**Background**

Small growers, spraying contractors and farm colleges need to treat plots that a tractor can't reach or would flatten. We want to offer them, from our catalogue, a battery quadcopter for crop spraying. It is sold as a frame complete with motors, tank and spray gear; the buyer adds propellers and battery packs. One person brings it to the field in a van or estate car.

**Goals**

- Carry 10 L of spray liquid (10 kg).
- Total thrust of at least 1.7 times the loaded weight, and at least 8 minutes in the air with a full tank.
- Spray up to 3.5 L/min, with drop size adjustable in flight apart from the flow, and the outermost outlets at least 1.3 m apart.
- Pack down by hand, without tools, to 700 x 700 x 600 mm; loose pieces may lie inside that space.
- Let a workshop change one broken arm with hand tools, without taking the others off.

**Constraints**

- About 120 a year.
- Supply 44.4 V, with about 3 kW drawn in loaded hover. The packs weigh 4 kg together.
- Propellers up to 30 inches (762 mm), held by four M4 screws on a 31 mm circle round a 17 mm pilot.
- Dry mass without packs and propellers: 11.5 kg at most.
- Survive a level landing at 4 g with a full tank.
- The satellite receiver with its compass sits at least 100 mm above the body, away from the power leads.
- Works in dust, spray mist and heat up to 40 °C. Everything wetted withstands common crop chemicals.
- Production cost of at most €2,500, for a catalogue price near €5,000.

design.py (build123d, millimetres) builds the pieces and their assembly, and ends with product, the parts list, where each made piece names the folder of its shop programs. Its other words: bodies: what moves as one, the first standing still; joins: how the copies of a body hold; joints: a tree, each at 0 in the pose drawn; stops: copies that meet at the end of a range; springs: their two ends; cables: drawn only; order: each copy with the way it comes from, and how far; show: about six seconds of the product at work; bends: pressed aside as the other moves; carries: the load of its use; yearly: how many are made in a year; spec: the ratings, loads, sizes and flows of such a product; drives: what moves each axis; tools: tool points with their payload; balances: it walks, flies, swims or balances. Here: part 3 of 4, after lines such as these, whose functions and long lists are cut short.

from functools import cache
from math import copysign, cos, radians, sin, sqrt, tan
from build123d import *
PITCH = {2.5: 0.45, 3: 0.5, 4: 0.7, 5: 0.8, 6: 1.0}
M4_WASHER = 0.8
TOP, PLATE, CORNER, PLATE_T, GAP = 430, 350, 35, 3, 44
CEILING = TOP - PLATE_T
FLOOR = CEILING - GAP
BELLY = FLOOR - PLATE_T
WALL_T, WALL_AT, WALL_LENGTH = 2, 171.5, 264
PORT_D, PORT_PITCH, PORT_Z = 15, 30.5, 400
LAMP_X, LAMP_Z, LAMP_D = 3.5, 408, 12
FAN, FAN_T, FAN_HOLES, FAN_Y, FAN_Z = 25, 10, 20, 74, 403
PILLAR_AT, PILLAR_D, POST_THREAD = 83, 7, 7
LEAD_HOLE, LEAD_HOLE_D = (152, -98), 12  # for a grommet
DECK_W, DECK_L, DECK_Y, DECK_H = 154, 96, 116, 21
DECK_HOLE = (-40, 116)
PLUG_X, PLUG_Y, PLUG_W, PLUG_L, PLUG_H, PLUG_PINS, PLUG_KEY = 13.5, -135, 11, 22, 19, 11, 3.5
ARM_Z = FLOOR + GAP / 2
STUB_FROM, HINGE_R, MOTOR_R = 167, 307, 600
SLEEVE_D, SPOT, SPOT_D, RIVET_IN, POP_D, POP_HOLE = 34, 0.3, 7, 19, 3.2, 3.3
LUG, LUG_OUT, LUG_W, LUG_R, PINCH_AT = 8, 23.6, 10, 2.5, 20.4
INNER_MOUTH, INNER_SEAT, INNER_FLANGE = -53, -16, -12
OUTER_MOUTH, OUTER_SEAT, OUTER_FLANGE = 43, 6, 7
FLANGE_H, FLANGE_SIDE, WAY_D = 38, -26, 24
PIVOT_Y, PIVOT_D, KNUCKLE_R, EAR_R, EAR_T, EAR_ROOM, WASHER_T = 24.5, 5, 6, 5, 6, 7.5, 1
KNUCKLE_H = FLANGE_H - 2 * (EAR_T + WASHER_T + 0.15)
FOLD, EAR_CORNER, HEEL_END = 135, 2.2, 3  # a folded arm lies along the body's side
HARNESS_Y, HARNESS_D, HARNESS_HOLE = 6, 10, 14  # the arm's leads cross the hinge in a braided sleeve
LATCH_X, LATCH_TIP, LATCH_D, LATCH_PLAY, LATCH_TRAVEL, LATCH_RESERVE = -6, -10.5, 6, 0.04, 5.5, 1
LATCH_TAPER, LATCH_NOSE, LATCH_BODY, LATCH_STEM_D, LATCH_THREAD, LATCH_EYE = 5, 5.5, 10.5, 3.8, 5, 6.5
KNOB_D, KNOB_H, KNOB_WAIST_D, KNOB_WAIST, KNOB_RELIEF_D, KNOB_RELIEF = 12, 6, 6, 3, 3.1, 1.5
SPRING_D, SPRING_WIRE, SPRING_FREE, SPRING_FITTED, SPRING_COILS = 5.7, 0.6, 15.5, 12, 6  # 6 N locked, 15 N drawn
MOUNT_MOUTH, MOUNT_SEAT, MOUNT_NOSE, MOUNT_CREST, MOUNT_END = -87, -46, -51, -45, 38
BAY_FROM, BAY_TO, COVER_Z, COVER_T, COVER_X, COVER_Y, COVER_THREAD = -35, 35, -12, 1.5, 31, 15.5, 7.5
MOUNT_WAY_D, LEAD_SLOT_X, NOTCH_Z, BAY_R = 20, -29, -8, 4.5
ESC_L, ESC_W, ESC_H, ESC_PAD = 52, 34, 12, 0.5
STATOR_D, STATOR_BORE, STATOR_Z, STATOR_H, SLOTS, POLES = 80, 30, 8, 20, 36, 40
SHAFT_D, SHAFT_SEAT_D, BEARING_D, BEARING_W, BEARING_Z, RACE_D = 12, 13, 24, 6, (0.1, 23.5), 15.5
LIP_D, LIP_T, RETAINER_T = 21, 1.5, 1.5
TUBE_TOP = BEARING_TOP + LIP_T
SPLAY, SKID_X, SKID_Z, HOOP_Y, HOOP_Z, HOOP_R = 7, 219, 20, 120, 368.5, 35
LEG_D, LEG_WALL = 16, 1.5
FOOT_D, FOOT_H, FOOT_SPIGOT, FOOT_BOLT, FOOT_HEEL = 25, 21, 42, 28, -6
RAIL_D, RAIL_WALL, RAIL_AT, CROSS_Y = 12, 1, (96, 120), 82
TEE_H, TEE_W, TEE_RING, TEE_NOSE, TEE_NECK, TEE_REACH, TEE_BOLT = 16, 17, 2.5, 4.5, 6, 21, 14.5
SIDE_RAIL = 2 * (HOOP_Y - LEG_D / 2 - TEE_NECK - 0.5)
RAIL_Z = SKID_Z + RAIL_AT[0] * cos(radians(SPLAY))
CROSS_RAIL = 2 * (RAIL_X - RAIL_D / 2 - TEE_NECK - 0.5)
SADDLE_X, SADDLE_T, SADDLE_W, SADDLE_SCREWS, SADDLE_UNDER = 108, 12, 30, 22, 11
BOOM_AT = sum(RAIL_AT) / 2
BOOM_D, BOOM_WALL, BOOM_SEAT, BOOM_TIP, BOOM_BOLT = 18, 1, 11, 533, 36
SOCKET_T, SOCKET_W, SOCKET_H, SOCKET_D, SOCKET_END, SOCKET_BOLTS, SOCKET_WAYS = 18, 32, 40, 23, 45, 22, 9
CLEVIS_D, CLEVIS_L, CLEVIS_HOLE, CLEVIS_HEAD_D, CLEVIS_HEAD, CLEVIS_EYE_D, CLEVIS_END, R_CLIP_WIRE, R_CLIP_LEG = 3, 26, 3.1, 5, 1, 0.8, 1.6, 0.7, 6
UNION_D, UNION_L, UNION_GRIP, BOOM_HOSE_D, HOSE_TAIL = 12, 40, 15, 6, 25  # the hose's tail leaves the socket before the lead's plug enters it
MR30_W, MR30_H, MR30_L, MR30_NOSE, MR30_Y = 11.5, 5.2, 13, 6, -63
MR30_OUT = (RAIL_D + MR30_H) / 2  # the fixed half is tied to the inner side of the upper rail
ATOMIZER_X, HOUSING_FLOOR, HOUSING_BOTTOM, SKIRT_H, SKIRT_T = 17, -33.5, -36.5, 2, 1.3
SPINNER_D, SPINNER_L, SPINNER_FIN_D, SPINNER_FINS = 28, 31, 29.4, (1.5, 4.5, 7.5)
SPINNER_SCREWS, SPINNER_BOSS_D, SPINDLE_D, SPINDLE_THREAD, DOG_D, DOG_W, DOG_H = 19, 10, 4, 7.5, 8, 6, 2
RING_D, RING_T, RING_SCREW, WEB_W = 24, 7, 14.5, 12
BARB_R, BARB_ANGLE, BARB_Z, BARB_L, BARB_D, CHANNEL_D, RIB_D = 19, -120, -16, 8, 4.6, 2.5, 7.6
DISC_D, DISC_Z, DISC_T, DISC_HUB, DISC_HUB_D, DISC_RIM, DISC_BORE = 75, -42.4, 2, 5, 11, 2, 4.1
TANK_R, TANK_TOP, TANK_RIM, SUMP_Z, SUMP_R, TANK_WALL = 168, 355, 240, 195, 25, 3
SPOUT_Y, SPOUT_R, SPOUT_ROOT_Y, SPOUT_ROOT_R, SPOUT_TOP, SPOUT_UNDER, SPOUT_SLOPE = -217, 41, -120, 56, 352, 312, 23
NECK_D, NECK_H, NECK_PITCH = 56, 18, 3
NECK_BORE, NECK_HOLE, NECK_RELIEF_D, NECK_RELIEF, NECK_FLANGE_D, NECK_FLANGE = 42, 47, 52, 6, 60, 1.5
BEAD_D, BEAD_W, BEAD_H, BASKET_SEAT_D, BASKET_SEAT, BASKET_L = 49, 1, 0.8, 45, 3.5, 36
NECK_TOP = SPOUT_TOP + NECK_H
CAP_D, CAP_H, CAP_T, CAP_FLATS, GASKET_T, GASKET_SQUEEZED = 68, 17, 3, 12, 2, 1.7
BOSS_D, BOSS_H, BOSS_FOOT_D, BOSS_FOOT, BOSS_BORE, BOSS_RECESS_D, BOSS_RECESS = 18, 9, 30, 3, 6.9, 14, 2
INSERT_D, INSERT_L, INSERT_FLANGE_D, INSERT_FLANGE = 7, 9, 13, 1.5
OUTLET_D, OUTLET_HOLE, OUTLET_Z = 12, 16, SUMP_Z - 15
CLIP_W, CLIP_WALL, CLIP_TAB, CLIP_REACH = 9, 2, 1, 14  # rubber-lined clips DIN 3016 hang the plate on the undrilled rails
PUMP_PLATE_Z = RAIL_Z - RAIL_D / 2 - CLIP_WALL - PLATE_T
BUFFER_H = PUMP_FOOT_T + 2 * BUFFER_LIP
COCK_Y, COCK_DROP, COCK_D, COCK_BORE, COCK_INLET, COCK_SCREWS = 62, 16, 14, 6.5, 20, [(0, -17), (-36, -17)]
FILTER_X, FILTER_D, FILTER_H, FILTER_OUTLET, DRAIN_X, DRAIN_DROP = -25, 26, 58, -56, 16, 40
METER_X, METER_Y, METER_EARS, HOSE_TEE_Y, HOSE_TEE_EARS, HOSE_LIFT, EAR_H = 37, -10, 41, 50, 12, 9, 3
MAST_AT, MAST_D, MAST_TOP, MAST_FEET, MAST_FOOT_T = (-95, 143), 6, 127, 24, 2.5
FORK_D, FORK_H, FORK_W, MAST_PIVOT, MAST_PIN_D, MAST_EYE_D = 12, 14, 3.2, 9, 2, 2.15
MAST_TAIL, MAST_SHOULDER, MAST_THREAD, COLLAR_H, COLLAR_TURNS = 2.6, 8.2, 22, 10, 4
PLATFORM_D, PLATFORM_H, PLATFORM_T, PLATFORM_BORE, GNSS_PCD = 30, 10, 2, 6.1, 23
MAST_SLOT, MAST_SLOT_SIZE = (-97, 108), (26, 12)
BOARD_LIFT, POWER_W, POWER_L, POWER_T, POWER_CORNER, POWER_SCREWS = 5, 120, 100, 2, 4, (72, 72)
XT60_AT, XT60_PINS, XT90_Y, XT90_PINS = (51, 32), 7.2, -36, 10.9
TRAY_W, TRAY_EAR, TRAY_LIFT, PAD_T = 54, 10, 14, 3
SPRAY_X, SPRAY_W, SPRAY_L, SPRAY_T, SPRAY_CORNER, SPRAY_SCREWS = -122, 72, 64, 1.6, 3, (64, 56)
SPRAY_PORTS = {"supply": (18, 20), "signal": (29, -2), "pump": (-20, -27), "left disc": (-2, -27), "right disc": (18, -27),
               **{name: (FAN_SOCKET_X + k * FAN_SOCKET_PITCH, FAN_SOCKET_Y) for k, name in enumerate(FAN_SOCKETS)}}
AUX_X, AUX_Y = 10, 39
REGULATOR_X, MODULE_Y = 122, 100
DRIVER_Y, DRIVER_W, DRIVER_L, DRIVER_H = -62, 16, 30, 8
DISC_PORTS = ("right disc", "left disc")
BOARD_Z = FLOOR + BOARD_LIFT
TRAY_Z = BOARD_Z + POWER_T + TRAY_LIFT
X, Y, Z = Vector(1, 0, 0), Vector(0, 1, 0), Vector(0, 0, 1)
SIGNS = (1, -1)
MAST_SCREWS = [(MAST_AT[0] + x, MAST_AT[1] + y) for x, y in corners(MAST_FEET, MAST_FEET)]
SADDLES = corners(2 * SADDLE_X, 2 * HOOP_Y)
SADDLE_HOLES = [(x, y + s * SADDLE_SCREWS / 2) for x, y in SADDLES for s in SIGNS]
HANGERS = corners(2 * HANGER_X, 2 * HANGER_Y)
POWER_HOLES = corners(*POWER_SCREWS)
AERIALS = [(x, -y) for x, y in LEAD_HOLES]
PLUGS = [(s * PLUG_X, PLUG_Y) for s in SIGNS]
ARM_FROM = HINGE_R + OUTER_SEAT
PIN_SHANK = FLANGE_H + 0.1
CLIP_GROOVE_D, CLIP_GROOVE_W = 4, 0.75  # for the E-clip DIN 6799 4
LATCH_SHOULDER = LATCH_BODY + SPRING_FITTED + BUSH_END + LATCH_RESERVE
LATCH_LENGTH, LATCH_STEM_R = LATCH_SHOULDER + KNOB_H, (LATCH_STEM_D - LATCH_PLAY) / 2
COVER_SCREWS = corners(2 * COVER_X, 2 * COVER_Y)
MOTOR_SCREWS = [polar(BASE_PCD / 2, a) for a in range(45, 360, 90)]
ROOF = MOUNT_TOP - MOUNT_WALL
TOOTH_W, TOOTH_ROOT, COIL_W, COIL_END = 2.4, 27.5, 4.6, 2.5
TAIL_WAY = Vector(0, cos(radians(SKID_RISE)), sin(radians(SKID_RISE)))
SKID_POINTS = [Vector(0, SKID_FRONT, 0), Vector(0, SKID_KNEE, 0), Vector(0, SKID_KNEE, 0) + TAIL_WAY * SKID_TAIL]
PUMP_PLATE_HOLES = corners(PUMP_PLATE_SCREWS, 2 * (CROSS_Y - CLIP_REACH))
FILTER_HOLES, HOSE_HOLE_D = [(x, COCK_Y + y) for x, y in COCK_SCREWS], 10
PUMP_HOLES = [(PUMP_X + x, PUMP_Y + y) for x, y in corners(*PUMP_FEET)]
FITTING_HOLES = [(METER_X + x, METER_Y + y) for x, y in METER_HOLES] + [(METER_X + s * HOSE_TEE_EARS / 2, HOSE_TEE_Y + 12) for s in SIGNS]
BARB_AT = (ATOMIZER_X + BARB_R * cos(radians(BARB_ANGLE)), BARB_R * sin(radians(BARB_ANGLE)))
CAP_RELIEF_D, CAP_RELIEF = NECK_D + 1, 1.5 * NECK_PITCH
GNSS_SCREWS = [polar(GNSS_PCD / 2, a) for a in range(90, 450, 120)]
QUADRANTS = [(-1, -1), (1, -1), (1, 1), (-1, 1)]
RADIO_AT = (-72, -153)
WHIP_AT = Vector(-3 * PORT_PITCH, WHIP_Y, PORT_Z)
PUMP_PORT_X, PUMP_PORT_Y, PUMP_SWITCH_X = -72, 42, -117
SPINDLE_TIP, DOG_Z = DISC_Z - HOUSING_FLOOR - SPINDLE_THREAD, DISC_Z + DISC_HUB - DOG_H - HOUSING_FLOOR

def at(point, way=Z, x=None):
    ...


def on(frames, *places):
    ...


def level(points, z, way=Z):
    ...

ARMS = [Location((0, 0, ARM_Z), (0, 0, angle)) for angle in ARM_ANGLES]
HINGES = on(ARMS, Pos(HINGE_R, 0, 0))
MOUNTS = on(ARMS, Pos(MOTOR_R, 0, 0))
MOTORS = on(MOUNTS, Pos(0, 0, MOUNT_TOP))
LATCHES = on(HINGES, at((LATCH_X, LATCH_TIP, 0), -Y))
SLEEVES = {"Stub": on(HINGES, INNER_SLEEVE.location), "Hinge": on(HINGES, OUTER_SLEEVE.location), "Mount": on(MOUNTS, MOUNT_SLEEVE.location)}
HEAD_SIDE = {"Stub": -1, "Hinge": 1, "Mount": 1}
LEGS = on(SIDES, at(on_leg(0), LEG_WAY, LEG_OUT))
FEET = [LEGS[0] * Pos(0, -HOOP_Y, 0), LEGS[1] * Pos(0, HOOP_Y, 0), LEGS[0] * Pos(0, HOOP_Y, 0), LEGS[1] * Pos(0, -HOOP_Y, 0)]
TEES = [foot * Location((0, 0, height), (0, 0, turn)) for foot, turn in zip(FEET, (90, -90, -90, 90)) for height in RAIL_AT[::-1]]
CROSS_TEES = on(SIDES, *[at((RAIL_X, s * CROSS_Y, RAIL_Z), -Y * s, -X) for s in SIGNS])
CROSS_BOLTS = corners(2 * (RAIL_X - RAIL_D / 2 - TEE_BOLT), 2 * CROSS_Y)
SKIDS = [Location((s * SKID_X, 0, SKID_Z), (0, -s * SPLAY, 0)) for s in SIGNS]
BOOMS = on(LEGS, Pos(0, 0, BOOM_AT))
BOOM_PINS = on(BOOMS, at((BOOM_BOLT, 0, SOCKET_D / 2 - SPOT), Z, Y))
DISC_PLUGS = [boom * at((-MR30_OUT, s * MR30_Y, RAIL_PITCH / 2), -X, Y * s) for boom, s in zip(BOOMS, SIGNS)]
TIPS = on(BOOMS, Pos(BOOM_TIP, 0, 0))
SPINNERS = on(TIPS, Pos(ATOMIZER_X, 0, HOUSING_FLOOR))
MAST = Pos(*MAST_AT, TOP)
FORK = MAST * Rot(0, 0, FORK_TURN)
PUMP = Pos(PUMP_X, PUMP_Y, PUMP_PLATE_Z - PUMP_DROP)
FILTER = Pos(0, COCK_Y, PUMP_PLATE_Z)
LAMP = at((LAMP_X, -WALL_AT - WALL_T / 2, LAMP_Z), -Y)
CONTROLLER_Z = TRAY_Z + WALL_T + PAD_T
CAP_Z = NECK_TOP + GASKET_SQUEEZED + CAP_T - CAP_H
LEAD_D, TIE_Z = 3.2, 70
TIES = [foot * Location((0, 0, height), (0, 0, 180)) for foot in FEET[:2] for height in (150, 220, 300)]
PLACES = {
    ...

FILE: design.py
    "Tray screw": level(POWER_HOLES, TRAY_Z + WALL_T),
    "Damping pad": [Pos(0, 0, TRAY_Z + WALL_T)],
    "Flight controller": [Pos(0, 0, CONTROLLER_Z)],
    "Power module": [Pos(0, MODULE_Y, FLOOR)],
    "Regulator": [Pos(REGULATOR_X, 0, FLOOR)],
    "Disc controller": [Pos(SPRAY_X + SPRAY_PORTS[name][0], DRIVER_Y, FLOOR) for name in DISC_PORTS],
    "Radio receiver": [Pos(20, DECK_Y, TOP)],
    "Receiver aerial": level(AERIALS, BELLY),
    "Telemetry radio": [Pos(*RADIO_AT, FLOOR)],
    "Whip antenna": [Pos(WHIP_AT)],
    "Mast base": [FORK],
    "Mast screw": level(MAST_SCREWS, TOP + MAST_FOOT_T),
    "Mast nut": level(MAST_SCREWS, CEILING, -Z),
    "Mast pin": [FORK * at((-FORK_D / 2, 0, MAST_PIVOT), X)],
    "Mast rod": [FORK * Pos(0, 0, MAST_PIVOT)],
    "Mast collar": [MAST * Pos(0, 0, FORK_H)],
    "Mast platform": [MAST * Pos(0, 0, MAST_TOP - PLATFORM_H)],
    "GNSS receiver": [MAST * Pos(0, 0, MAST_TOP)],
    "GNSS screw": on([MAST], *level(GNSS_SCREWS, MAST_TOP - PLATFORM_T, -Z)),
    "Mast tie": [MAST * Location((0, 0, TIE_Z), (0, 0, -90))],
    "Stub tube": on(ARMS, Pos(STUB_FROM, 0, 0)),
    "Arm tube": on(ARMS, Pos(ARM_FROM, 0, 0)),
    "Inner hinge": HINGES,
    "Outer hinge": HINGES,
    "Pivot pin": on(HINGES, Pos(0, PIVOT_Y, FLANGE_H / 2)),
    "Pivot washer": on(HINGES, *[at((0, PIVOT_Y, s * (KNUCKLE_H / 2 + 0.05)), Z * s) for s in SIGNS]),
    "Pivot clip": on(HINGES, Pos(0, PIVOT_Y, FLANGE_H / 2 - PIN_SHANK - CLIP_GROOVE_W)),
    "Latch pin": LATCHES,
    "Latch spring": on(LATCHES, Pos(0, 0, LATCH_BODY)),
    "Latch bush": on(LATCHES, Pos(0, 0, LATCH_TIP - FLANGE_SIDE)),
    "Latch knob": on(LATCHES, Pos(0, 0, LATCH_SHOULDER)),
    "Harness bush": on(HINGES, at((OUTER_SEAT, HARNESS_Y, 0), -X)),
    **{f"{name} pinch screw": on(SLEEVES[name], at((PINCH_AT, s * LUG_W / 2, LUG / 2), Y * s)) for name, s in HEAD_SIDE.items()},
    **{f"{name} rivet": on(SLEEVES[name], *[at((0, s * (SLEEVE_D / 2 - SPOT), RIVET_IN), Y * s) for s in SIGNS]) for name in SLEEVES},
    "Black motor mount": MOUNTS[:2],
    "Red motor mount": MOUNTS[2:],
    "Mount cover": on(MOUNTS, Pos(0, 0, COVER_Z)),
    "Cover screw": on(MOUNTS, *level(COVER_SCREWS, COVER_Z, -Z)),
    "Thermal pad": on(MOUNTS, Pos(0, 0, COVER_Z + COVER_T)),
    "Speed controller": on(MOUNTS, Pos(0, 0, COVER_Z + COVER_T + ESC_PAD)),
    "Motor screw, thread lock": on(MOUNTS, *level(MOTOR_SCREWS, ROOF, -Z)),
    "Motor base": MOTORS,
    "Motor stator": MOTORS,
    "Stator winding": MOTORS,
    "Motor magnet ring": MOTORS,
    "Motor bell": MOTORS,
    "Motor shaft": MOTORS,
    "Bearing outer ring": on(MOTORS, *[Pos(0, 0, z) for z in BEARING_Z]),
    "Bearing inner ring": on(MOTORS, *[Pos(0, 0, z) for z in BEARING_Z]),
    "Bearing spacer": on(MOTORS, Pos(0, 0, BEARING_Z[0] + BEARING_W)),
    "Inner spacer": on(MOTORS, Pos(0, 0, BEARING_Z[0] + BEARING_W)),
    "Shaft retainer": on(MOTORS, Pos(0, 0, BEARING_Z[0] - RETAINER_T)),
    "Retainer screw, thread lock": on(MOTORS, at((0, 0, BEARING_Z[0] - RETAINER_T), -Z)),
    "Leg hoop": [Pos(0, -HOOP_Y, 0), Pos(0, HOOP_Y, 0)],
    "Upper leg clamp": [Pos(x, y, HOOP_Z) for x, y in SADDLES],
    "Lower leg clamp": [Location((x, y, HOOP_Z), (180, 0, 0)) for x, y in SADDLES],
    "Saddle screw": level(SADDLE_HOLES, FLOOR),
    "Leg clamp screw": level(SADDLE_HOLES, HOOP_Z - SADDLE_UNDER, -Z),
    "Leg tee": TEES,
    "Leg tee screw, thread lock": on(TEES, at((-LEG_D / 2 - TEE_NOSE, 0, 0), -X)),
    "Rail bolt": [foot * at((TEE_W / 2, y, height), X) for foot, y in zip(FEET, (s * (LEG_D / 2 + TEE_BOLT) for s in (1, -1, -1, 1))) for height in RAIL_AT],
    "Rail nut": [foot * at((-TEE_W / 2, y, height), -X) for foot, y in zip(FEET, (s * (LEG_D / 2 + TEE_BOLT) for s in (1, -1, -1, 1))) for height in RAIL_AT],
    "Lower rail": on(LEGS, Location((0, -SIDE_RAIL / 2, RAIL_AT[0]), (0, 0, 90))),
    "Upper rail": on(LEGS, Location((0, -SIDE_RAIL / 2, RAIL_AT[1]), (0, 0, 90))),
    "Cross tee": CROSS_TEES,

    "Cross tee screw": on(CROSS_TEES, at((-RAIL_D / 2 - TEE_NOSE, 0, 0), -X)),
    "Cross rail": [Pos(-CROSS_RAIL / 2, s * CROSS_Y, RAIL_Z) for s in SIGNS],
    "Cross rail bolt": level(CROSS_BOLTS, RAIL_Z + TEE_W / 2),
    "Cross rail nut": level(CROSS_BOLTS, RAIL_Z - TEE_W / 2, -Z),
    "Foot": FEET,
    "Foot bolt": on(FEET, at((LEG_D / 2, 0, FOOT_BOLT), X)),
    "Foot nut": on(FEET, at((-LEG_D / 2, 0, FOOT_BOLT), -X)),
    "Skid nut": on(FEET, at((-FOOT_D / 2, 0, 0), -X)),
    "Skid screw": on(FEET, at((FOOT_D / 2, 0, 0), X)),
    "Skid tube": SKIDS,
    "Skid foam": SKIDS,
    "Middle skid foam": SKIDS,
    "Front skid foam": SKIDS,
    "Skid plug": on(SKIDS, at(SKID_POINTS[0], -Y), at(SKID_POINTS[2], TAIL_WAY)),
    "Leg tie": TIES,
    "Pump plate": [Pos(0, 0, PUMP_PLATE_Z)],
    "Rail clip": [Location((x, copysign(CROSS_Y, y), RAIL_Z), (0, 0, 180 * (y < 0))) for x, y in PUMP_PLATE_HOLES],
    "Pump plate bolt": level(PUMP_PLATE_HOLES, PUMP_PLATE_Z + PLATE_T + CLIP_TAB),
    "Pump plate nut": level(PUMP_PLATE_HOLES, PUMP_PLATE_Z, -Z),
    "Pump": [PUMP],
    "Pump rotor": [PUMP],
    "Pump screw": level(PUMP_HOLES, PUMP_PLATE_Z + PLATE_T),
    "Pump foot": level(PUMP_HOLES, PUMP_PLATE_Z - BUFFER_H),
    "Pump washer": level(PUMP_HOLES, PUMP_PLATE_Z - BUFFER_H, -Z),
    "Pump nut": level(PUMP_HOLES, PUMP_PLATE_Z - BUFFER_H - M4_WASHER, -Z),
    "Line filter": [FILTER],
    "Cock plug": [FILTER],
    "Filter screw": level(FILTER_HOLES, PUMP_PLATE_Z - EAR_H, -Z),
    "Filter nut": level(FILTER_HOLES, PUMP_PLATE_Z + PLATE_T),
    "Flow meter": [Pos(METER_X, METER_Y, PUMP_PLATE_Z + PLATE_T)],
    "Hose tee": [Pos(METER_X, HOSE_TEE_Y, PUMP_PLATE_Z + PLATE_T)],
    "Fitting screw": level(FITTING_HOLES, PUMP_PLATE_Z + PLATE_T + EAR_H),
    "Fitting nut": level(FITTING_HOLES, PUMP_PLATE_Z, -Z),
    "Boom socket": BOOMS,
    "Socket bolt": on(BOOMS, *[at((0, s * SOCKET_BOLTS / 2, SOCKET_H / 2)) for s in SIGNS]),
    "Socket nut": on(BOOMS, *[at((0, s * SOCKET_BOLTS / 2, -SOCKET_H / 2), -Z) for s in SIGNS]),
    "Boom": on(BOOMS, Pos(BOOM_SEAT, 0, 0)),
    "Boom pin": BOOM_PINS,
    "Boom clip": on(BOOM_PINS, Pos(0, 0, CLEVIS_END - CLEVIS_L)),
    "Hose union": on(BOOMS, at((-SOCKET_T / 2 - HOSE_TAIL, SOCKET_WAYS / 2, 0), -X)),
    "Disc socket": DISC_PLUGS,
    "Disc plug": DISC_PLUGS,
    "Rail tie": [plug * at((-MR30_L / 2, 0, -MR30_OUT), X * s, Z) for plug, s in zip(DISC_PLUGS, SIGNS)],
    "Atomizer housing": TIPS,
    "Atomizer screw": on(TIPS, at((-RING_T / 2, -4.5, RING_SCREW), -Y)),
    "Atomizer nut": on(TIPS, at((-RING_T / 2, 4.5, RING_SCREW), Y)),
    "Disc motor": SPINNERS,
    "Disc motor rotor": SPINNERS,
    "Disc motor screw": on(SPINNERS, *[at((0, s * SPINNER_SCREWS / 2, HOUSING_BOTTOM - HOUSING_FLOOR), -Z) for s in SIGNS]),
    "Spray disc": on(TIPS, Pos(ATOMIZER_X, 0, DISC_Z)),
    "Disc washer": on(TIPS, at((ATOMIZER_X, 0, DISC_Z), -Z)),
    "Disc nut": on(TIPS, at((ATOMIZER_X, 0, DISC_Z - M4_WASHER), -Z)),
    "Tank": [Pos(0, 0, 0)],
    "Filler neck": [Pos(0, SPOUT_Y, SPOUT_TOP)],
    "Filler basket": [Pos(0, SPOUT_Y, NECK_TOP - BASKET_SEAT)],
    "Tank boss": level(HANGERS, TANK_TOP),
    "Tank insert": level(HANGERS, TANK_TOP + BOSS_RECESS),
    "Tank spacer": level(HANGERS, TANK_TOP + BOSS_H),
    "Tank washer": level(HANGERS, FLOOR),
    "Tank screw": level(HANGERS, FLOOR + M4_WASHER),
    "Tank grommet": [Pos(0, 0, SUMP_Z)],
    "Outlet strainer": [Pos(0, 0, SUMP_Z)],
    "Cap gasket": [Pos(0, SPOUT_Y, NECK_TOP + GASKET_SQUEEZED - GASKET_T)],
    "Filler cap": [Pos(0, SPOUT_Y, CAP_Z)],
    "Vent valve": [Pos(0, SPOUT_Y, CAP_Z + CAP_H - CAP_T)],
}


# ---------------------------------------------------------------- pieces
CARBON, NATURAL = "#303033 plastic", "#f1f0ea plastic"
BLACK, RED, SILVER = "#18181a anodised", "#c4143c anodised", "aluminium"
LAMINATE, STAINLESS, PIN_STEEL, ACETAL = "phenolic laminate", "stainless steel 303", "alloy steel 42CrMo4", "acetal (POM)"
ALLOY, HARD_ALLOY, TUBE_ALLOY, SHEET_ALLOY = "aluminium 6061-T6", "aluminium 7075-T6", "aluminium 6063-T6", "aluminium 5052-H32"
GLASS_LAMINATE, RACE_STEEL = "G10 laminate", "stainless steel 440C"


def made(material, finish, *names, **more):
    return {name: {"folder": name.lower().replace(" ", "_"), "material": material, "finish": finish, **more} for name in names}


def standard(size, *names, material="stainless steel 304"):
    return {name: {"bought": size, "material": material, "finish": "stainless steel"} for name in names}


def unit(what, material, finish, grams, **more):
    return {"bought": what, "material": material, "finish": finish, "grams": grams, **more}


def thread(male, d, pitch, start, end):
    return {"male": male, "d": d, "pitch": pitch, "from": list(start), "to": list(end)}


MOTOR_KIT = "frameless brushless motor 8020, 36 slots, 40 poles, 120 KV, 44.4 V, 2.35 N m at 40 °C, sensorless"
DISC_MOTOR = "sealed brushless motor 28 x 31, 1200 KV, 12 V 45 W, IP67, M4 shaft with flats on its collar"
PUMP_UNIT = "diaphragm pump 12 V 40 W 4 L/min with motor, suppression capacitors and pressure switch"
FILTER_UNIT = "suction filter 50 mesh with screw bowl and three-way cock, FKM seals, 10 mm hose"
LAMP_UNIT = "LED status lamp 5 V 0.3 W with amber lens, M12 x 1"
JACK_X = WHIP_AT.X - RADIO_AT[0]

# Screws in tapped metal go in with medium thread lock; all other M3 and M4 screws end in lock nuts or nylon.
PIECES = {
    **made(LAMINATE, CARBON, "Top plate", "Front wall", "Rear wall", "Side wall", "Deck", "Deck long wall", "Deck short wall",
           "Controller tray", "Pump plate", "Stub tube", "Arm tube", "Boom"),
    **made(GLASS_LAMINATE, CARBON, "Bottom plate"),  # it carries the tank and the legs
    **made(ALLOY, BLACK, "Pillar", "Deck post", "Holder post", "Upper root clamp", "Lower root clamp", "Inner hinge", "Outer hinge", "Motor base", "Motor bell",
           "Upper leg clamp", "Lower leg clamp", "Leg tee", "Cross tee", "Foot", "Boom socket", "Tank spacer", "Mast platform"),
    **made(ALLOY, BLACK, "Black motor mount", folder="motor_mount"),
    **made(ALLOY, RED, "Red motor mount", folder="motor_mount"),
    **made(ALLOY, SILVER, "Upper rail", "Lower rail", "Cross rail", "Mast base", "Bearing spacer", "Inner spacer"),
    **made(TUBE_ALLOY, SILVER, "Leg hoop", "Skid tube"),
    **made(SHEET_ALLOY, BLACK, "Mount cover"),
    **made(STAINLESS, "stainless steel", "Motor shaft", "Latch bush"),
    **made("stainless steel 304", "stainless steel", "Shaft retainer"),
    **made(PIN_STEEL, "zinc steel", "Pivot pin"),
    **made(PIN_STEEL, "zinc steel", "Latch pin", threads=[thread(True, 3, PITCH[3], (0, 0, LATCH_LENGTH - LATCH_THREAD), (0, 0, LATCH_LENGTH))]),
    **made(STAINLESS, "stainless steel", "Latch knob", threads=[thread(False, 3, PITCH[3], (0, 0, KNOB_RELIEF), (0, 0, KNOB_H))]),
    **made("stainless spring steel 301", "stainless steel", "Latch spring"),
    **made(HARD_ALLOY, BLACK, "Mast rod", threads=[thread(True, MAST_D, 1, (0, 0, MAST_SHOULDER), (0, 0, MAST_THREAD))]),
    **made(ALLOY, BLACK, "Mast collar", threads=[thread(False, MAST_D, 1, (0, 0, 0), (0, 0, COLLAR_H))]),
    **made(LAMINATE, "black plastic", "Plug holder"),
    **made("PA12", "#26262a plastic", "Atomizer housing"),
    **made(ACETAL, "white plastic", "Spray disc"),
    **made("HDPE", NATURAL, "Tank", "Tank boss"),
    **made("HDPE", NATURAL, "Filler neck", threads=[thread(True, NECK_D, NECK_PITCH, (0, 0, NECK_RELIEF), (0, 0, NECK_H))]),
    **made("PP", "#ffd400 plastic", "Filler cap", threads=[thread(False, NECK_D, NECK_PITCH, (0, 0, 0), (0, 0, CAP_H - CAP_T - CAP_RELIEF))]),
    **made("rubber FKM", "black rubber", "Cap gasket"),
    **made("foam", "dark grey foam", "Damping pad", "Front mat", "Rear mat", "Side mat", "Deck mat"),
    **made("rubber EPDM", "black rubber", "Strap seal"),
    **made("FR4", "green", "Distribution board", "Spray board"),
    **standard("ISO7380 M3x8", "Lower pillar screw", "Upper pillar screw", "Lower post screw", "Deck screw", "Cover screw", "Tray screw", "Saddle screw",
               "Holder screw", "Lower holder screw", "Disc motor screw"),
    **standard("ISO7380 M3x12", "Upper root screw", "Lower root screw", "Mast screw", "Fitting screw", "Filter screw"),
    **standard("ISO7380 M3x14", "Atomizer screw"),
    **standard("ISO7380 M3x16", "Board screw", "Leg clamp screw"),
    **standard("ISO7380 M3x22", "Rail bolt", "Cross tee screw", "Cross rail bolt", "Foot bolt"),
    **standard("ISO7380 M3x25", "Leg tee screw, thread lock"),
    **standard("ISO7380 M3x30", "Skid screw"),
    **standard("ISO7380 M2.5x6", "GNSS screw"),
    **standard("ISO7380 M2.5x16", "Fan screw"),
    **standard("ISO7380 M4x8", "Retainer screw, thread lock"),
    **standard("ISO7380 M4x12", "Pump plate bolt"),
    **standard("ISO7380 M4x20", "Pump screw"),
    **standard("ISO7380 M4x25", "Tank screw"),
    **standard("ISO4762 M3x10", "Stub pinch screw", "Hinge pinch screw", "Mount pinch screw"),
    **standard("ISO4762 M3x16", "Root clamp screw"),
    **standard("ISO4762 M3x45", "Socket bolt"),
    **standard("ISO4762 M4x10", "Motor screw, thread lock"),
    **standard("ISO10511 M2.5", "Fan nut"),
    **standard("ISO10511 M3", "Board nut", "Mast nut", "Fitting nut", "Rail nut", "Cross rail nut", "Foot nut",
               "Skid nut", "Filter nut", "Socket nut", "Atomizer nut"),
    **standard("ISO10511 M4", "Pump nut", "Pump plate nut", "Disc nut"),
    **standard("ISO4035 M12x1", "Lamp nut"),
    **standard("ISO7089 M4", "Tank washer", "Pump washer", "Disc washer"),
    **standard("ISO2338 4x10", "Root dowel"),
    **standard("DIN6799 4", "Pivot clip"),
    **standard("BEARING 6901", "Bearing outer ring", "Bearing inner ring", material=RACE_STEEL),  # hardened, with two shields, greased for life
    "Mast pin": unit("spring pin ISO 8752 2 x 12", "stainless spring steel 301", "stainless steel", 0.2),
    "Boom pin": unit("clevis pin ISO 2341 B 3 x 26", "stainless steel 304", "stainless steel", 1.6),
    "Boom clip": unit("R-clip 0.7 mm for a 3 mm pin", "stainless spring steel 301", "stainless steel", 0.1, flexible=True),
    "Pivot washer": {"bought": "NYLON M5"},
    **{f"{name} rivet": unit("blind rivet ISO 15983 3.2 x 8", "stainless steel 304", "stainless steel", 0.5, set=True) for name in SLEEVES},
    "Motor stator": unit(MOTOR_KIT, "electrical steel M270-35A", "steel", 256),
    "Stator winding": unit(MOTOR_KIT, "copper", "copper", 118),
    "Motor magnet ring": unit(MOTOR_KIT, "mild steel S235", "#18181a paint", 158),
    "Speed controller": unit("brushless speed controller 80 A, 44.4 V, with current limit and telemetry, potted", "aluminium", "#202024 paint", 85),
    "Thermal pad": unit("adhesive thermal pad 50 x 32 x 0.5", "silicone", "light grey rubber", 2),
    "Flight controller": unit("flight controller 5 V 2 W with gyroscopes, accelerometers and barometer", "aluminium", "grey paint", 56),
    "Power module": unit("power module 44.4 V to 5 V 3 A with voltage sensing", "aluminium", "grey paint", 40),
    "Regulator": unit("step-down regulator 44.4 V to 12 V 25 A, current-limited, potted", "aluminium", "aluminium", 130),
    "Disc controller": unit("brushless speed controller 20 A, 12 V, with current limit and stall cut-off, potted", "aluminium", "#202024 paint", 12),
    "Radio receiver": unit("radio control receiver 2.4 GHz 5 V", "ABS", "black plastic", 15),
    "Receiver aerial": unit("2.4 GHz antenna in a push-in rubber foot, with coaxial lead", "TPU", "grey plastic", 1.5),
    "Telemetry radio": unit("telemetry radio 915 MHz 5 V 0.5 W", "ABS", "black plastic", 35,
                            threads=[thread(True, 6.35, 0.706, (JACK_X, -18, PORT_Z - FLOOR), (JACK_X, -26, PORT_Z - FLOOR))]),
    "Whip antenna": unit("whip antenna 915 MHz, SMA", "TPU", "black plastic", 12, threads=[thread(False, 6.35, 0.706, (0, 13, 0), (0, 7, 0))]),
    "GNSS receiver": unit("GNSS receiver with compass 5 V 0.5 W", "ASA", "#2a2a2e plastic", 55,
                          threads=[thread(False, 2.5, 0.45, (x, y, 0), (x, y, 5)) for x, y in GNSS_SCREWS]),
    "Status lamp": unit(LAMP_UNIT, "aluminium", BLACK, 6, threads=[thread(True, LAMP_D, 1, (0, 0, 0), (0, 0, -14))]),
    "Lamp lens": unit(LAMP_UNIT, "PC", "#f5d68a plastic", 0.3),
    "Fan": unit("fan 25 x 10, 12 V 0.6 W", "PBT-GF30", "black plastic", 7),  # frame and impeller as one piece
    "Battery plug": unit("XT90-S anti-spark panel plug, male, 90 A, with its precharging half for the pack's lead", "PA6", "#f2b81c plastic", 9),
    "Arm socket": unit("XT60PW-F socket 60 A", "PA6", "#f2b81c plastic", 4),
    "Arm plug": unit("XT60 plug 60 A", "PA6", "#f2b81c plastic", 4),
    "Main socket": unit("XT90PW-M socket 90 A", "PA6", "#f2b81c plastic", 8),
    "Main plug": unit("XT90 plug 90 A", "PA6", "#f2b81c plastic", 8),
    "Disc socket": unit("MR30-F three-pole socket 15 A, greased", "PA6", "#f2b81c plastic", 1.5),
    "Disc plug": unit("MR30-M three-pole plug 15 A", "PA6", "#f2b81c plastic", 1.5),
    "Board spacer": unit("nylon spacer 3.2 x 6 x 5", "PA6", "white plastic", 0.1),
    "Tray standoff": unit("nylon standoff M3 x 14", "PA6", "black plastic", 0.3, threads=[thread(False, 3, 0.5, (0, 0, 0), (0, 0, TRAY_LIFT))]),
    "Rail clip": unit("rubber-lined P-clip DIN 3016, 12 x 9", "stainless steel 304", "black rubber", 4),
    **{name: unit("NBR foam sleeve 20 x 40", "foam", "#3c3c40 foam", grams) for name, grams in (("Skid foam", 15), ("Middle skid foam", 18), ("Front skid foam", 12))},
    "Skid plug": unit("tube plug 20 mm", "rubber EPDM", "black rubber", 2),
    "Leg tie": unit("cable tie 3.6 mm", "PA6", "white plastic", 0.4, flexible=True),
    "Rail tie": unit("cable tie 3.6 mm", "PA6", "white plastic", 0.3, flexible=True),
    "Mast tie": unit("cable tie 3.6 mm", "PA6", "white plastic", 0.2, flexible=True),
    "Pump": unit(PUMP_UNIT, "PA6-GF30", "black plastic", 400),
    "Pump rotor": unit(PUMP_UNIT, "steel C45", "steel", 150),
    "Pump foot": unit("anti-vibration grommet 4 x 8 x 9", "rubber NBR", "black rubber", 1),
    "Line filter": unit(FILTER_UNIT, "PP", "black plastic", 38),
    "Cock plug": unit(FILTER_UNIT, "PP", "black plastic", 5),
    "Flow meter": unit("turbine flow meter 0.2 to 6 L/min, 5 V", "acetal (POM)", "black plastic", 25),
    "Hose tee": unit("hose tee 8 to 6 with two anti-drip valves", "acetal (POM)", "black plastic", 8),
    "Hose union": unit("self-sealing push-in union 6 mm, FKM seals", "acetal (POM)", "light grey plastic", 6),
    "Disc motor": unit(DISC_MOTOR, "aluminium", BLACK, 50,
                       threads=[thread(False, 3, 0.5, (0, s * SPINNER_SCREWS / 2, 0), (0, s * SPINNER_SCREWS / 2, 6)) for s in SIGNS]),
    "Disc motor rotor": unit(DISC_MOTOR, "stainless steel 420", "steel", 20,
                             threads=[thread(True, SPINDLE_D, PITCH[SPINDLE_D], (0, 0, SPINDLE_TIP), (0, 0, SPINDLE_TIP + SPINDLE_THREAD + 1))]),
    "Tank insert": unit("flanged knurled insert M4, 7 x 9", "stainless steel 316", "stainless steel", 3.3,
                        threads=[thread(False, 4, PITCH[4], (0, 0, INSERT_L), (0, 0, -INSERT_FLANGE))]),
    **{name: unit("cable grommet 9 x 12 x 3", "rubber EPDM", "black rubber", 0.5) for name in ("Lead grommet", "Deck grommet")},
    "Harness bush": unit("rubber cable grommet sleeve 10 x 14 x 6", "rubber EPDM", "black rubber", 0.6),
    "Vent valve": unit("umbrella valve 14 mm, fluorosilicone", "silicone", "#ffd400 rubber", 0.3),
    "Filler basket": unit("filler basket 42 mm, 30 mesh", "PP", "white plastic", 5),
    "Tank grommet": unit("tank grommet 12 x 16", "rubber FKM", "black rubber", 1.5),
    "Outlet strainer": unit("suction strainer with elbow barb 10 mm", "PP", "black plastic", 4),
}


# ---------------------------------------------------------------- bodies, joins, joints
def copies(*names):
    return [f"{name}-{k + 1}" for name in names for k in range(len(PLACES[name]))]


def share(k, parts, *names):
    """The copies of each name that belong to the k-th of so many like parts."""
    return [copy for name in names for n in [len(PLACES[name]) // parts] for copy in copies(name)[k * n:(k + 1) * n]]


def pairs(first, second, how):
    """Joins each copy of the one to its share of the other."""
    a, b = copies(first), copies(second)
    n = max(len(a), len(b))
    return [[a[k * len(a) // n], b[k * len(b) // n], how] for k in range(n)]


def point(frame, *local):
    return list((frame * Pos(*local)).position)


def way(frame, local=Z):
    return list(Vector(point(frame, *local)) - frame.position)


FOUR, TWO = range(4), range(2)
MOUNT_COPIES = copies("Black motor mount", "Red motor mount")

BODIES = {
    "frame": ["Bottom plate-1"],
    **{f"arm {k + 1}": [MOUNT_COPIES[k]] + share(
        k, 4, "Outer hinge", "Pivot pin", "Pivot washer", "Pivot clip", "Harness bush", "Arm tube", "Hinge pinch screw", "Hinge rivet", "Mount pinch screw",
        "Mount rivet", "Mount cover", "Cover screw", "Thermal pad", "Speed controller", "Motor screw, thread lock", "Motor base", "Motor stator",
        "Stator winding", "Bearing outer ring", "Bearing spacer") for k in FOUR},
    **{f"rotor {k + 1}": share(k, 4, "Motor bell", "Motor magnet ring", "Motor shaft", "Bearing inner ring", "Inner spacer", "Shaft retainer",
                               "Retainer screw, thread lock") for k in FOUR},
    **{f"latch {k + 1}": share(k, 4, "Latch pin", "Latch knob") for k in FOUR},
    **{f"boom {k + 1}": share(k, 2, "Boom", "Atomizer housing", "Atomizer screw", "Atomizer nut", "Disc motor", "Disc motor screw") for k in TWO},
    **{f"{name.lower()} {k + 1}": share(k, 2, name) for name in ("Boom pin", "Boom clip", "Disc plug") for k in TWO},
    **{f"disc {k + 1}": share(k, 2, "Disc motor rotor", "Spray disc", "Disc washer", "Disc nut") for k in TWO},
    "pump rotor": ["Pump rotor-1"],
    "cock": ["Cock plug-1"],
    "mast": copies("Mast rod", "Mast platform", "GNSS receiver", "GNSS screw", "Mast tie"),
    "collar": ["Mast collar-1"],
    "cap": copies("Filler cap", "Cap gasket", "Vent valve"),
}

JOINS = [
    *pairs("Upper root clamp", "Stub tube", "clamp"), *pairs("Lower root clamp", "Stub tube", "clamp"),
    *pairs("Root dowel", "Lower root clamp", "press"),
    *[join for how in ("clamp", "glue") for join in (*pairs("Inner hinge", "Stub tube", how), *pairs("Outer hinge", "Arm tube", how),
                                                     *[[mount, tube, how] for mount, tube in zip(MOUNT_COPIES, copies("Arm tube"))])],
    *pairs("Harness bush", "Outer hinge", "glue"),
    *[[f"{half} leg clamp-{k + 1}", f"Leg hoop-{2 - k % 2}", "clamp"] for half in ("Upper", "Lower") for k in FOUR],
    *[join for name, tube in (("Stub", "Stub tube"), ("Hinge", "Arm tube"), ("Mount", "Arm tube"))
      for join in pairs(f"{name} rivet", tube, "stake")],  # blind rivets, upset by their mandrels
    *pairs("Atomizer housing", "Boom", "clamp"), *[[f"Rail clip-{k + 1}", f"Cross rail-{1 + k % 2}", "clamp"] for k in FOUR],
    *pairs("Latch bush", "Inner hinge", "press"), *pairs("Motor shaft", "Motor bell", "press"),
    *pairs("Bearing outer ring", "Motor base", "glue"), *pairs("Bearing inner ring", "Motor shaft", "press"),
    *pairs("Motor stator", "Motor base", "glue"), *pairs("Motor magnet ring", "Motor bell", "glue"),
    *pairs("Thermal pad", "Mount cover", "glue"), *pairs("Speed controller", "Thermal pad", "glue"),
    *pairs("Arm socket", "Distribution board", "solder"), *pairs("Main socket", "Distribution board", "solder"),
    *pairs("Arm plug", "Arm socket", "press"), *pairs("Main plug", "Main socket", "press"),  # their sprung contacts grip, and part by hand
    # The pad is self-adhesive, and the modules sit on double-sided foam tape
    *pairs("Damping pad", "Controller tray", "glue"), *pairs("Flight controller", "Damping pad", "glue"),
    *[join for name in ("Front", "Rear", "Side") for join in pairs(f"{name} mat", f"{name} wall", "glue")],
    *pairs("Deck mat", "Deck long wall", "glue"), *pairs("Strap seal", "Top plate", "glue"),
    *[[f"{name}-1", "Bottom plate-1", "glue"] for name in ("Power module", "Regulator", "Telemetry radio")],
    *pairs("Disc controller", "Bottom plate", "glue"), *pairs("Radio receiver", "Top plate", "glue"),
    *pairs("Mast platform", "Mast rod", "glue"), *pairs("Mast pin", "Mast base", "press"),
    *pairs("Lamp lens", "Status lamp", "glue"),  # as the lamp is sold
    *[join for name in ("Skid foam", "Middle skid foam", "Front skid foam", "Skid plug") for join in pairs(name, "Skid tube", "press")],
    # Rubber pieces are buttoned in, and hold by their lips; the gasket lies behind the crests of the cap's thread
    *pairs("Lead grommet", "Bottom plate", "press"), *pairs("Deck grommet", "Top plate", "press"), *pairs("Tank grommet", "Tank", "press"),
    *pairs("Outlet strainer", "Tank grommet", "press"), *pairs("Vent valve", "Filler cap", "press"), *pairs("Cap gasket", "Filler cap", "press"),
    *pairs("Receiver aerial", "Bottom plate", "press"), *pairs("Pump foot", "Pump", "press"),
    *pairs("Filler neck", "Tank", "weld"), *pairs("Filler basket", "Filler neck", "rests"),
    *pairs("Tank boss", "Tank", "weld"), *pairs("Tank insert", "Tank boss", "press"),
    *[[tie, "Leg hoop-1", "tie"] for tie in copies("Leg tie")], *pairs("Mast tie", "Mast rod", "tie"),
    *pairs("Rail tie", "Upper rail", "tie"), *pairs("Rail tie", "Disc socket", "tie"),
]

SHUT, SPRAY, DRAIN = -90, 0, 90  # settings of the cock


def boom_joints(k):
    """Plug, clip and pin are pulled, and the boom follows."""
    n, out = k + 1, {"type": "slide", "comes_out": True}
    plug, clip, clevis, boom = (f"{name} {n}" for name in ("disc plug", "boom clip", "boom pin", "boom"))
    pulled = {plug: MR30_NOSE, clip: R_CLIP_LEG + CLEVIS_D, clevis: CLEVIS_L}
    return [
        {**out, "name": plug, "on": "frame", "moves": plug, "at": point(DISC_PLUGS[k], MR30_NOSE / 2, 0, 0), "axis": way(DISC_PLUGS[k], X),
         "range": [0, pulled[plug]], "holds_by": [f"Disc plug-{n}", f"Disc socket-{n}"]},
        {**out, "name": clevis, "on": "frame", "moves": clevis, "at": point(BOOM_PINS[k], 0, 0, -1), "axis": way(BOOM_PINS[k]),
         "range": [0, pulled[clevis]], "after": {clip: pulled[clip]}},
        {**out, "name": clip, "on": "frame", "moves": clip, "at": point(PLACES["Boom clip"][k], 0, 0, 0), "axis": way(BOOM_PINS[k], -X),
         "range": [0, pulled[clip]], "holds_by": [f"Boom clip-{n}", f"Boom pin-{n}"]},
        {**out, "name": boom, "on": "frame", "moves": boom, "at": point(BOOMS[k], (BOOM_SEAT + SOCKET_END) / 2, 0, 0), "axis": way(BOOMS[k], X),
         "range": [0, SOCKET_END - BOOM_SEAT], "after": pulled, "holds_by": [f"Boom pin-{n}", f"Boom-{n}"]},
    ]


JOINTS = [
    *[{"name": f"latch {k + 1}", "type": "slide", "on": "frame", "moves": f"latch {k + 1}", "at": point(LATCHES[k], 0, 0, LATCH_BODY - 2),
       "axis": way(LATCHES[k]), "range": [0, LATCH_TRAVEL]} for k in FOUR],
    *[{"name": f"fold {k + 1}", "type": "hinge", "on": "frame", "moves": f"arm {k + 1}", "at": point(HINGES[k], 0, PIVOT_Y, 0), "axis": [0, 0, 1],
       "range": [0, FOLD], "after": {f"latch {k + 1}": LATCH_TRAVEL}, "holds_by": [f"Latch pin-{k + 1}", f"Outer hinge-{k + 1}"]} for k in FOUR],
    *[{"name": f"rotor {k + 1}", "type": "hinge", "on": f"arm {k + 1}", "moves": f"rotor {k + 1}", "at": point(MOTORS[k], 0, 0, TUBE_TOP / 2),
       "axis": [0, 0, (-1) ** k]} for k in FOUR],
    *[joint for k in TWO for joint in boom_joints(k)],
    *[{"name": f"disc {k + 1}", "type": "hinge", "on": f"boom {k + 1}", "moves": f"disc {k + 1}", "at": point(SPINNERS[k], 0, 0, 2), "axis": way(SPINNERS[k])} for k in TWO],
    {"name": "pump", "type": "hinge", "on": "frame", "moves": "pump rotor", "at": point(PUMP, 0, 0, 0), "axis": [1, 0, 0]},
    {"name": "cock", "type": "hinge", "on": "frame", "moves": "cock", "at": point(FILTER, 0, COCK_D / 2, -COCK_DROP), "axis": [0, 1, 0], "range": [SHUT, DRAIN],
     "holds_by": ["Cock plug-1", "Line filter-1"]},
    {"name": "mast fold", "type": "hinge", "on": "frame", "moves": "mast", "at": point(MAST, 0, 0, MAST_PIVOT), "axis": way(FORK, -X), "range": [0, 90],
     "after": {"mast collar": 360 * COLLAR_TURNS}, "holds_by": ["Mast collar-1", "Mast base-1"]},
    {"name": "mast collar", "type": "screw", "on": "mast", "moves": "collar", "at": point(MAST, 0, 0, FORK_H + COLLAR_H / 2), "axis": [0, 0, 1], "pitch": 1,
     "range": [0, 360 * (MAST_PIVOT + MAST_THREAD - FORK_H - COLLAR_H)]},  # up to the run-out of the rod's thread
    {"name": "filler cap", "type": "screw", "on": "frame", "moves": "cap", "at": [0, SPOUT_Y, CAP_Z + 4], "axis": [0, 0, 1], "pitch": NECK_PITCH,
     "range": [0, 1620], "comes_out": True, "holds_by": ["Cap gasket-1", "Filler neck-1"]},
]

STOPS = [
    *[{"joint": f"fold {k + 1}", "at": angle, "between": [f"Outer hinge-{k + 1}", f"Inner hinge-{k + 1}"]} for k in FOUR for angle in (0, FOLD)],
    *[{"joint": f"latch {k + 1}", "at": travel, "between": [f"Latch pin-{k + 1}", f"{name}-{k + 1}"]}
      for k in FOUR for travel, name in ((0, "Outer hinge"), (LATCH_TRAVEL, "Latch bush"))],
    *[{"joint": f"{name.lower()} {k + 1}", "at": 0, "between": [f"{name}-{k + 1}", f"{seat}-{k + 1}"]}
      for k in TWO for name, seat in (("Boom", "Boom socket"), ("Boom pin", "Boom socket"), ("Disc plug", "Disc socket"))],
    *[{"joint": "mast fold", "at": angle, "between": ["Mast rod-1", "Mast base-1"]} for angle in (0, 90)],
    {"joint": "mast collar", "at": 0, "between": ["Mast collar-1", "Mast base-1"]},
]

SPRINGS = [{"copy": f"Latch spring-{k + 1}", "from": [f"latch {k + 1}", point(spring, 0, 0, 0)], "to": ["frame", point(spring, 0, 0, SPRING_FITTED)]}
           for k, spring in enumerate(PLACES["Latch spring"])]

THRUST = 118  # newtons of one rotor at full throttle: nearly half the loaded weight

DRIVES = [
    *[{"joint": f"rotor {k + 1}", "by": [f"Motor stator-{k + 1}", f"Motor magnet ring-{k + 1}"], "rated": 2.35, "peak": 5, "speed": 4500 * 6} for k in FOUR],
    # rated torque holds a disc at 12,000 rpm up to 1 L/min, and at 6,100 rpm on half of the pump's 4 L/min
    *[{"joint": f"disc {k + 1}", "by": [f"Disc motor-{k + 1}", f"Disc motor rotor-{k + 1}"], "rated": 0.03, "peak": 0.05, "speed": 12000 * 6} for k in TWO],
    {"joint": "pump", "by": ["Pump-1", "Pump rotor-1"], "rated": 0.1, "peak": 0.3, "speed": 3000 * 6},
]


# ---------------------------------------------------------------- cables and hoses
WORLD, HEADER_Z = Pos(0, 0, 0), CONTROLLER_Z + 11


def via(frame, local, heading, body="frame"):
    return [body, point(frame, *local), way(frame, Vector(heading).normalized())]


def pin(x, y, z, heading, body="frame"):
    return via(WORLD, (x, y, z), heading, body)


def lead(d, finish, *through):
    return {"d": d, "finish": finish, "through": list(through)}


def cores(d, shifts, through):
    return [lead(d, colour, *[[body, list(Vector(place) + Vector(shift) * d), heading] for body, place, heading in through]) for colour, shift in shifts.items()]


def twin(d, *through):
    """A red and a black core side by side."""
    return cores(d, {"red plastic": (0.36, 0.36, 0.36), "black plastic": (-0.36, -0.36, -0.36)}, through)


def triple(d, *through):
    """Three cores: the phases of a small motor, or a servo lead."""
    return cores(d, {"red plastic": (0.7, 0, -0.7), "orange plastic": (-0.7, 0.7, 0), "black plastic": (0, -0.7, 0.7)}, through)


def over_hinge(k, y=0, z=0):
    """Up the stub and through the harness bush, at a place in the sleeve."""
    y += HARNESS_Y
    return [via(ARMS[k], (STUB_FROM - 5, y, z), X), via(HINGES[k], (INNER_MOUTH + RIVET_IN, y, z), X), via(HINGES[k], (OUTER_SEAT, y, z), X, f"arm {k + 1}")]


def arm_leads(k):
    (i, j), arm, top, d = QUADRANTS[k], f"arm {k + 1}", COVER_Z + COVER_T + ESC_PAD + ESC_H, 4.4  # 12 AWG
    to_controller = lambda y, z: [via(MOUNTS[k], (x, y, z), X, arm) for x in (MOUNT_SEAT, -ESC_L / 2)]
    power = [lead(d, colour, via(PLACES["Arm plug"][k], (26, s * XT60_PINS / 2, 4.1), X), pin(i * 103, j * 80, ARM_Z + s * 4.5, Y * j),
                  *over_hinge(k, 0.8, s * 2.3), *to_controller(5 * (s > 0), -3.5)) for s, colour in ((1, "red rubber"), (-1, "black rubber"))]
    signal = lead(2, "white plastic", pin(i * 12.6, j * 26, HEADER_Z, Y * j), pin(i * 60, j * 92, ARM_Z + 12, (i, 0.6 * j, 0)),
                  *over_hinge(k, -2.6), *to_controller(-4, -1))
    phases = [lead(d, "black rubber", via(MOUNTS[k], (LEAD_SLOT_X + 3 * d, y, top + d / 2), -X, arm), via(MOUNTS[k], (LEAD_SLOT_X, y, top + 3.5 * d), Z, arm),
                   via(MOTORS[k], (LEAD_SLOT_X, y, STATOR_Z - COIL_END - 1), Z, arm)) for y in (-5.5, 0, 5.5)]
    return [*power, signal, lead(HARNESS_D, "black fabric", *over_hinge(k)), *phases]


def pack_leads(k):
    x, y = PLUGS[k]
    return [lead(6.5, colour, pin(x, y - s * PLUG_PINS / 2, CEILING - 12, -Z), pin(x + s * XT90_PINS / 2, y + 27 - s * PLUG_PINS / 2, BOARD_Z + 6, Y),
                 via(PLACES["Main plug"][k], (38, s * XT90_PINS / 2, 5.2), -X)) for s, colour in ((-1, "red rubber"), (1, "black rubber"))]


def port(name, heading=Z):
    x, y = SPRAY_PORTS[name]
    return pin(SPRAY_X + x, y, BOARD_Z + SPRAY_T + 6, heading)


def far_fan_lead(name, s, *across):
    """From the spray board round the back of the distribution board to a fan in the other wall."""
    y = 1.5 * s
    return lead(2, "red plastic", port(name), pin(-104, 44 + y, ARM_Z + 8, (1, 0.5, 0)), pin(0, 64 + y, ARM_Z + 6, X), pin(70, 56 + y, ARM_Z + 14, (1, -0.2, 0)),
                *across, pin(WALL_AT - 6, s * (FAN_Y - FAN / 2), FAN_Z, Y * s))


def down_leg(side, y):
    """Through the bottom plate and down the inner side of a front leg; side 0 is the right."""
    x, foot, beside = SIGNS[side] * LEAD_HOLE[0], FEET[side], -(LEG_D / 2 + LEAD_D + 0.2)
    return [pin(x, LEAD_HOLE[1] + y, FLOOR + 6, -Z), pin(x, LEAD_HOLE[1] + y, BELLY - 8, -Z),
            via(foot, (beside, SIGNS[side] * y, 305), -Z), via(foot, (beside, SIGNS[side] * y, 148), -Z)]


def along_boom(side, y):
    boom = f"boom {side + 1}"
    return [via(BOOMS[side], (-SOCKET_T / 2 - 3, y, 0), X, boom), via(BOOMS[side], (SOCKET_END + 10, y * 1.05, 0), X, boom), via(TIPS[side], (-60, y, 0), X, boom)]

def disc_leads(side, *across):
    """Supply and signal to a disc's controller, and its phases on to the motor, through a plug on the upper rail."""
    s, driver, boom = SIGNS[side], PLACES["Disc controller"][side], f"boom {side + 1}"
    supply = twin(1.6, port(DISC_PORTS[side]), via(driver, (0, 22, 30), -Y), via(driver, (0, 9, DRIVER_H), -Z))
    signal = lead(2, "white plastic", pin(1.8 * s - 3.6, -26, HEADER_Z, -Y), pin(-40, -58 - 2 * s, HEADER_Z, -X), via(driver, (16, -5 * s, 30), -X),
                  via(driver, (0, -5 * s, DRIVER_H), -Z))
    phases = triple(1.6, via(driver, (0, -DRIVER_L / 2, 4), -Y), *across, pin(s * 142, -94, FLOOR + 16, X * s), *down_leg(side, 1.7),
                    via(FEET[side], (-14, s * 20, BOOM_AT + 21), (0, s, -0.6)), via(DISC_PLUGS[side], (-MR30_L, 0, 0), X))
    tail = triple(1.6, via(DISC_PLUGS[side], (MR30_L, 0, 0), X, f"disc plug {side + 1}"), via(BOOMS[side], (-28, -s * 22 - SOCKET_WAYS / 2, 9), (0, s, -0.3)),
                  *along_boom(side, -SOCKET_WAYS / 2), via(TIPS[side], (0, -3.5, 3), X, boom), via(TIPS[side], (ATOMIZER_X - 7, -1.5, 6), X, boom),
                  via(SPINNERS[side], (0, 0, SPINNER_L + 1), -Z, boom))
    return [*supply, signal, *phases, *tail]


def aerial_lead(s, *across):
    x, y = DECK_HOLE
    return lead(1.2, "grey plastic", pin(0, DECK_Y + 8 * s, TOP + 7, -X), pin(x + 9, y + 2.6 * s, TOP + 8, -X), pin(x, y + 2.6 * s, CEILING, -Z), *across,
                pin(s * 128, 80, CEILING - 8, X * s), pin(s * LEAD_HOLE[0], -LEAD_HOLE[1], FLOOR + 2, -Z))


def mast_lead(s, socket, header):
    x = 1.7 * s
    return lead(LEAD_D, "black rubber", via(MAST, socket, -Z, "mast"), via(MAST, (x, -6.4, TIE_Z + 4), -Z, "mast"), via(MAST, (x, -6.4, TIE_Z - 2), -Z, "mast"),
                pin(MAST_SLOT[0] + 4 + x, MAST_SLOT[1] + x, TOP + 2, -Z), pin(x - 72, 100 + x, ARM_Z + 9, (1, -0.5, 0)), pin(x - 22, 66 + x, HEADER_Z, (0.6, -1, 0)),
                pin(header, 26, HEADER_Z, -Y))


HOSE_Z, LOOP_R = PUMP_PLATE_Z + PLATE_T + HOSE_LIFT, 18


def boom_hose(side):
    """Polyurethane 4 x 6: from the tee to the union, and from there through the boom."""
    s, (x, y), union, boom = SIGNS[side], BARB_AT, PLACES["Hose union"][side], f"boom {side + 1}"
    tip = lambda local, heading: via(TIPS[side], local, heading, boom)
    feed = [pin(METER_X + s * 30, HOSE_TEE_Y, HOSE_Z, X * s), *[via(union, (0, 0, z), -Z) for z in (UNION_L, UNION_L - UNION_GRIP)]]
    tail = [via(union, (0, 0, UNION_GRIP), -Z, boom), *along_boom(side, SOCKET_WAYS / 2),
            tip((0, 3.5, 3), (1, 0.1, 0)), tip((x + LOOP_R, 6, 3), X), tip((x + 2 * LOOP_R, 1, 3 + LOOP_R), (0, -0.3, 1)),
            tip((x + LOOP_R, -9, 3 + 2 * LOOP_R), (-1, -0.3, 0)), tip((x, y, 3 + LOOP_R), -Z), tip((x, y, BARB_Z + BARB_L), -Z)]
    return [lead(BOOM_HOSE_D, "#e9ece8 plastic", *through) for through in (feed, tail)]


# Supply rails
#   44.4 V, 180 A: two 12S 8 Ah packs side by side, each through its own keyed XT90 (90 A), 8 AWG pair and XT90 on the distribution board.
#     The packs' plugs are anti-spark XT90-S: a resistor in the half on the pack's lead charges the capacitors before the main contacts meet.
#     Each rotor: 80 A fuse, XT60 (60 A), 12 AWG pair, 80 A speed controller, three 12 AWG phases; one lead to the flight controller takes the
#     throttle and reports the current. Loaded hover takes 19 A a rotor, 40 A a pack with the outlets. The controllers limit their draw to 44 A
#     (2.1 kW on charged packs), so full throttle takes 90 A a pack; the peak torque's 63 A flows in the phases only. No fuse is common to two loads.
#   12 V, 25 A: the regulator, from the board's 10 A outlet, by an XT60 to the spray board; 11 A rated, 23 A at all peaks.
#     Pump (3.5 A, 10.5 A peak): 15 A fuse, MOSFET with a shunt that cuts a blocked pump off, XT30; setting and alarm from and to the flight controller.
#     Each disc (3.8 A, 6.3 A peak): 10 A fuse, XT30, controller with stall cut-off, three 20 AWG phases with an MR30 (15 A) at the boom; speed from the flight controller.
#     The four fans, each on its own socket, and the board's logic: 1 A fuse.
#   5 V, 3 A: the power module, from the board's 2 A outlet, to the flight controller, and from its ports to the GNSS receiver and its compass,
#     radio receiver, telemetry radio, status lamp and flow meter. The drives stop on disarming; unplugging both packs isolates them.
# Low-power leads have two or more cores and end in keyed XT, JST or servo plugs; most are drawn as one cord without its plug
# The top plate's leads have 150 mm of slack, and each arm's 50 mm, which the fold draws out and the sleeve pushes back; they are drawn straight
CABLES = [
    *[cable for k in TWO for cable in pack_leads(k)],
    *[cable for k in FOUR for cable in arm_leads(k)],
    lead(4, "red rubber", pin(AUX_X, POWER_L / 2 + 3, BOARD_Z + 5, Y), pin(40, 70, BOARD_Z + 14, X), pin(70, 50, ARM_Z + 8, (1, -1, 0)),
         pin(76, 20, ARM_Z, -Y), pin(REGULATOR_X - 32, 6, FLOOR + 10, X)),
    lead(4, "red rubber", pin(-AUX_X, POWER_L / 2 + 3, BOARD_Z + 5, Y), pin(-AUX_X, MODULE_Y - 17, FLOOR + 8, Y)),
    lead(3, "black rubber", pin(0, MODULE_Y - 5, FLOOR + 14, Z), pin(5, 65, HEADER_Z, -Y), pin(5.4, 26, HEADER_Z, -Y)),
    *twin(3.6, pin(REGULATOR_X - 20, 8, FLOOR + 17, Z), pin(80, 22, CEILING - 6, (-1, 0.6, 0)), pin(0, 56, ARM_Z + 8, -X),
          pin(-82, 30, ARM_Z + 14, (-1, -0.5, 0)), port("supply", -Z)),
    lead(3, "white plastic", pin(-9, -26, HEADER_Z, -Y), pin(-30, -48, HEADER_Z, -X), pin(-72, -16, ARM_Z + 8, (-1, 0.8, -0.2)), port("signal", -Z)),
    lead(2, "red plastic", port("fan 1"), pin(-155, 39, ARM_Z + 2, (-1, 1, 0)), pin(6 - WALL_AT, FAN_Y - FAN / 2, FAN_Z, Y)),
    lead(2, "red plastic", port("fan 2"), pin(-146, 12, ARM_Z + 6, (-1, -1, 0)), pin(6 - WALL_AT, FAN / 2 - FAN_Y, FAN_Z, -Y)),
    far_fan_lead("fan 3", 1, pin(140, 42, ARM_Z + 5, (1, 0, -0.2))),
    far_fan_lead("fan 4", -1, pin(140, 16, ARM_Z + 5, (1, -1, -0.2))),
    mast_lead(-1, (-6, -29, MAST_TOP - 7), -9),
    mast_lead(1, (27, -28, MAST_TOP - 12), -5.4),
    *triple(1.2, pin(0, DECK_Y, TOP + 7, -X), pin(DECK_HOLE[0] + 10, DECK_Y, TOP + 9, -X), pin(*DECK_HOLE, CEILING, -Z),
            pin(-30, 100, ARM_Z + 10, (0.6, -1, 0)), pin(-1.8, 26, HEADER_Z, -Y)),
    aerial_lead(1, pin(DECK_HOLE[0] + 12, DECK_Y + 2, CEILING - 8, X), pin(PILLAR_AT, 100, CEILING - 5, (1, -0.4, 0))),
    aerial_lead(-1, pin(DECK_HOLE[0] - 12, DECK_Y - 6, CEILING - 7, (-1, -0.4, 0)), pin(-PILLAR_AT, 93, CEILING - 5, (-1, -0.4, 0))),
    lead(3, "black rubber", pin(RADIO_AT[0] + 14, RADIO_AT[1] + 15, FLOOR + 16, Y), pin(-34, -85, ARM_Z + 10, (0.6, 1, 0.1)), pin(1.8, -26, HEADER_Z, Y)),
    lead(2.5, "black rubber", via(LAMP, (0, 0, -14), -Z), pin(0, -125, ARM_Z + 1, Y), pin(5.4, -26, HEADER_Z, Y)),
    *disc_leads(0, pin(-PILLAR_AT, -96, FLOOR + 3, X), pin(112, -96, FLOOR + 3, X)),
    *disc_leads(1),
    *twin(2.2, port("pump"), pin(-146, -46, ARM_Z + 10, (-0.2, -1, 0)), pin(-153, -84, ARM_Z + 2, (0, -1, -0.3)), *down_leg(1, -1.7),
          pin(-168, -98, RAIL_Z + 24, (0.6, 1, -0.6)), pin(-160, -40, RAIL_Z - 20, (0, 1, -0.6)), via(PUMP, (PUMP_SWITCH_X, 0, -6), X)),
    *[lead(2.4, "red plastic", via(PUMP, (PUMP_SWITCH_X + 4, y, 19), (0.2, 0, 1)), via(PUMP, (-88, y, 35), X), via(PUMP, (-46, y, 24), (1, 0, -0.4)))
      for y in (-9, 9)],
    lead(LEAD_D, "black plastic", pin(9, -26, HEADER_Z, -Y), pin(50, -66, HEADER_Z, (1, -0.3, 0)), pin(112, -70, CEILING - 5, (1, -0.3, 0)),
         pin(142, -92, ARM_Z + 8, (1, -0.7, -1)), *down_leg(0, -1.7), pin(160, -92, RAIL_Z + 18, (-1, 0.8, -0.4)), pin(95, -36, HOSE_Z + 6, (-1, 0.7, 0)),
         pin(METER_X + 16, METER_Y, HOSE_Z + 6, -X)),
    # Hoses: tank to cock, filter to pump, pump to flow meter and tee, and through each boom to its atomizer.
    # Each is pushed into its union, or over its barb and tied there; it is drawn up to the barb's tip
    lead(10, "black rubber", pin(0, 22, OUTLET_Z, Y), via(FILTER, (0, 0, COCK_INLET + 16), -Z), via(FILTER, (0, 0, COCK_INLET), -Z)),
    lead(10, "black rubber", via(FILTER, (FILTER_OUTLET, 0, -COCK_DROP), -X), via(PUMP, (PUMP_PORT_X, PUMP_PORT_Y, 0), -Y)),
    lead(8, "black rubber", via(PUMP, (PUMP_PORT_X, 4 - PUMP_PORT_Y, 16), Z), pin(-64, -56, HOSE_Z + 2, (1, -0.15, 0)), pin(METER_X - 27, METER_Y - 55, HOSE_Z, X),
         pin(METER_X, METER_Y - 28, HOSE_Z, Y)),
    lead(8, "black rubber", pin(METER_X, METER_Y + 28, HOSE_Z, Y), pin(METER_X, HOSE_TEE_Y - 18, HOSE_Z, Y)),
    *[hose for side in TWO for hose in boom_hose(side)],
]
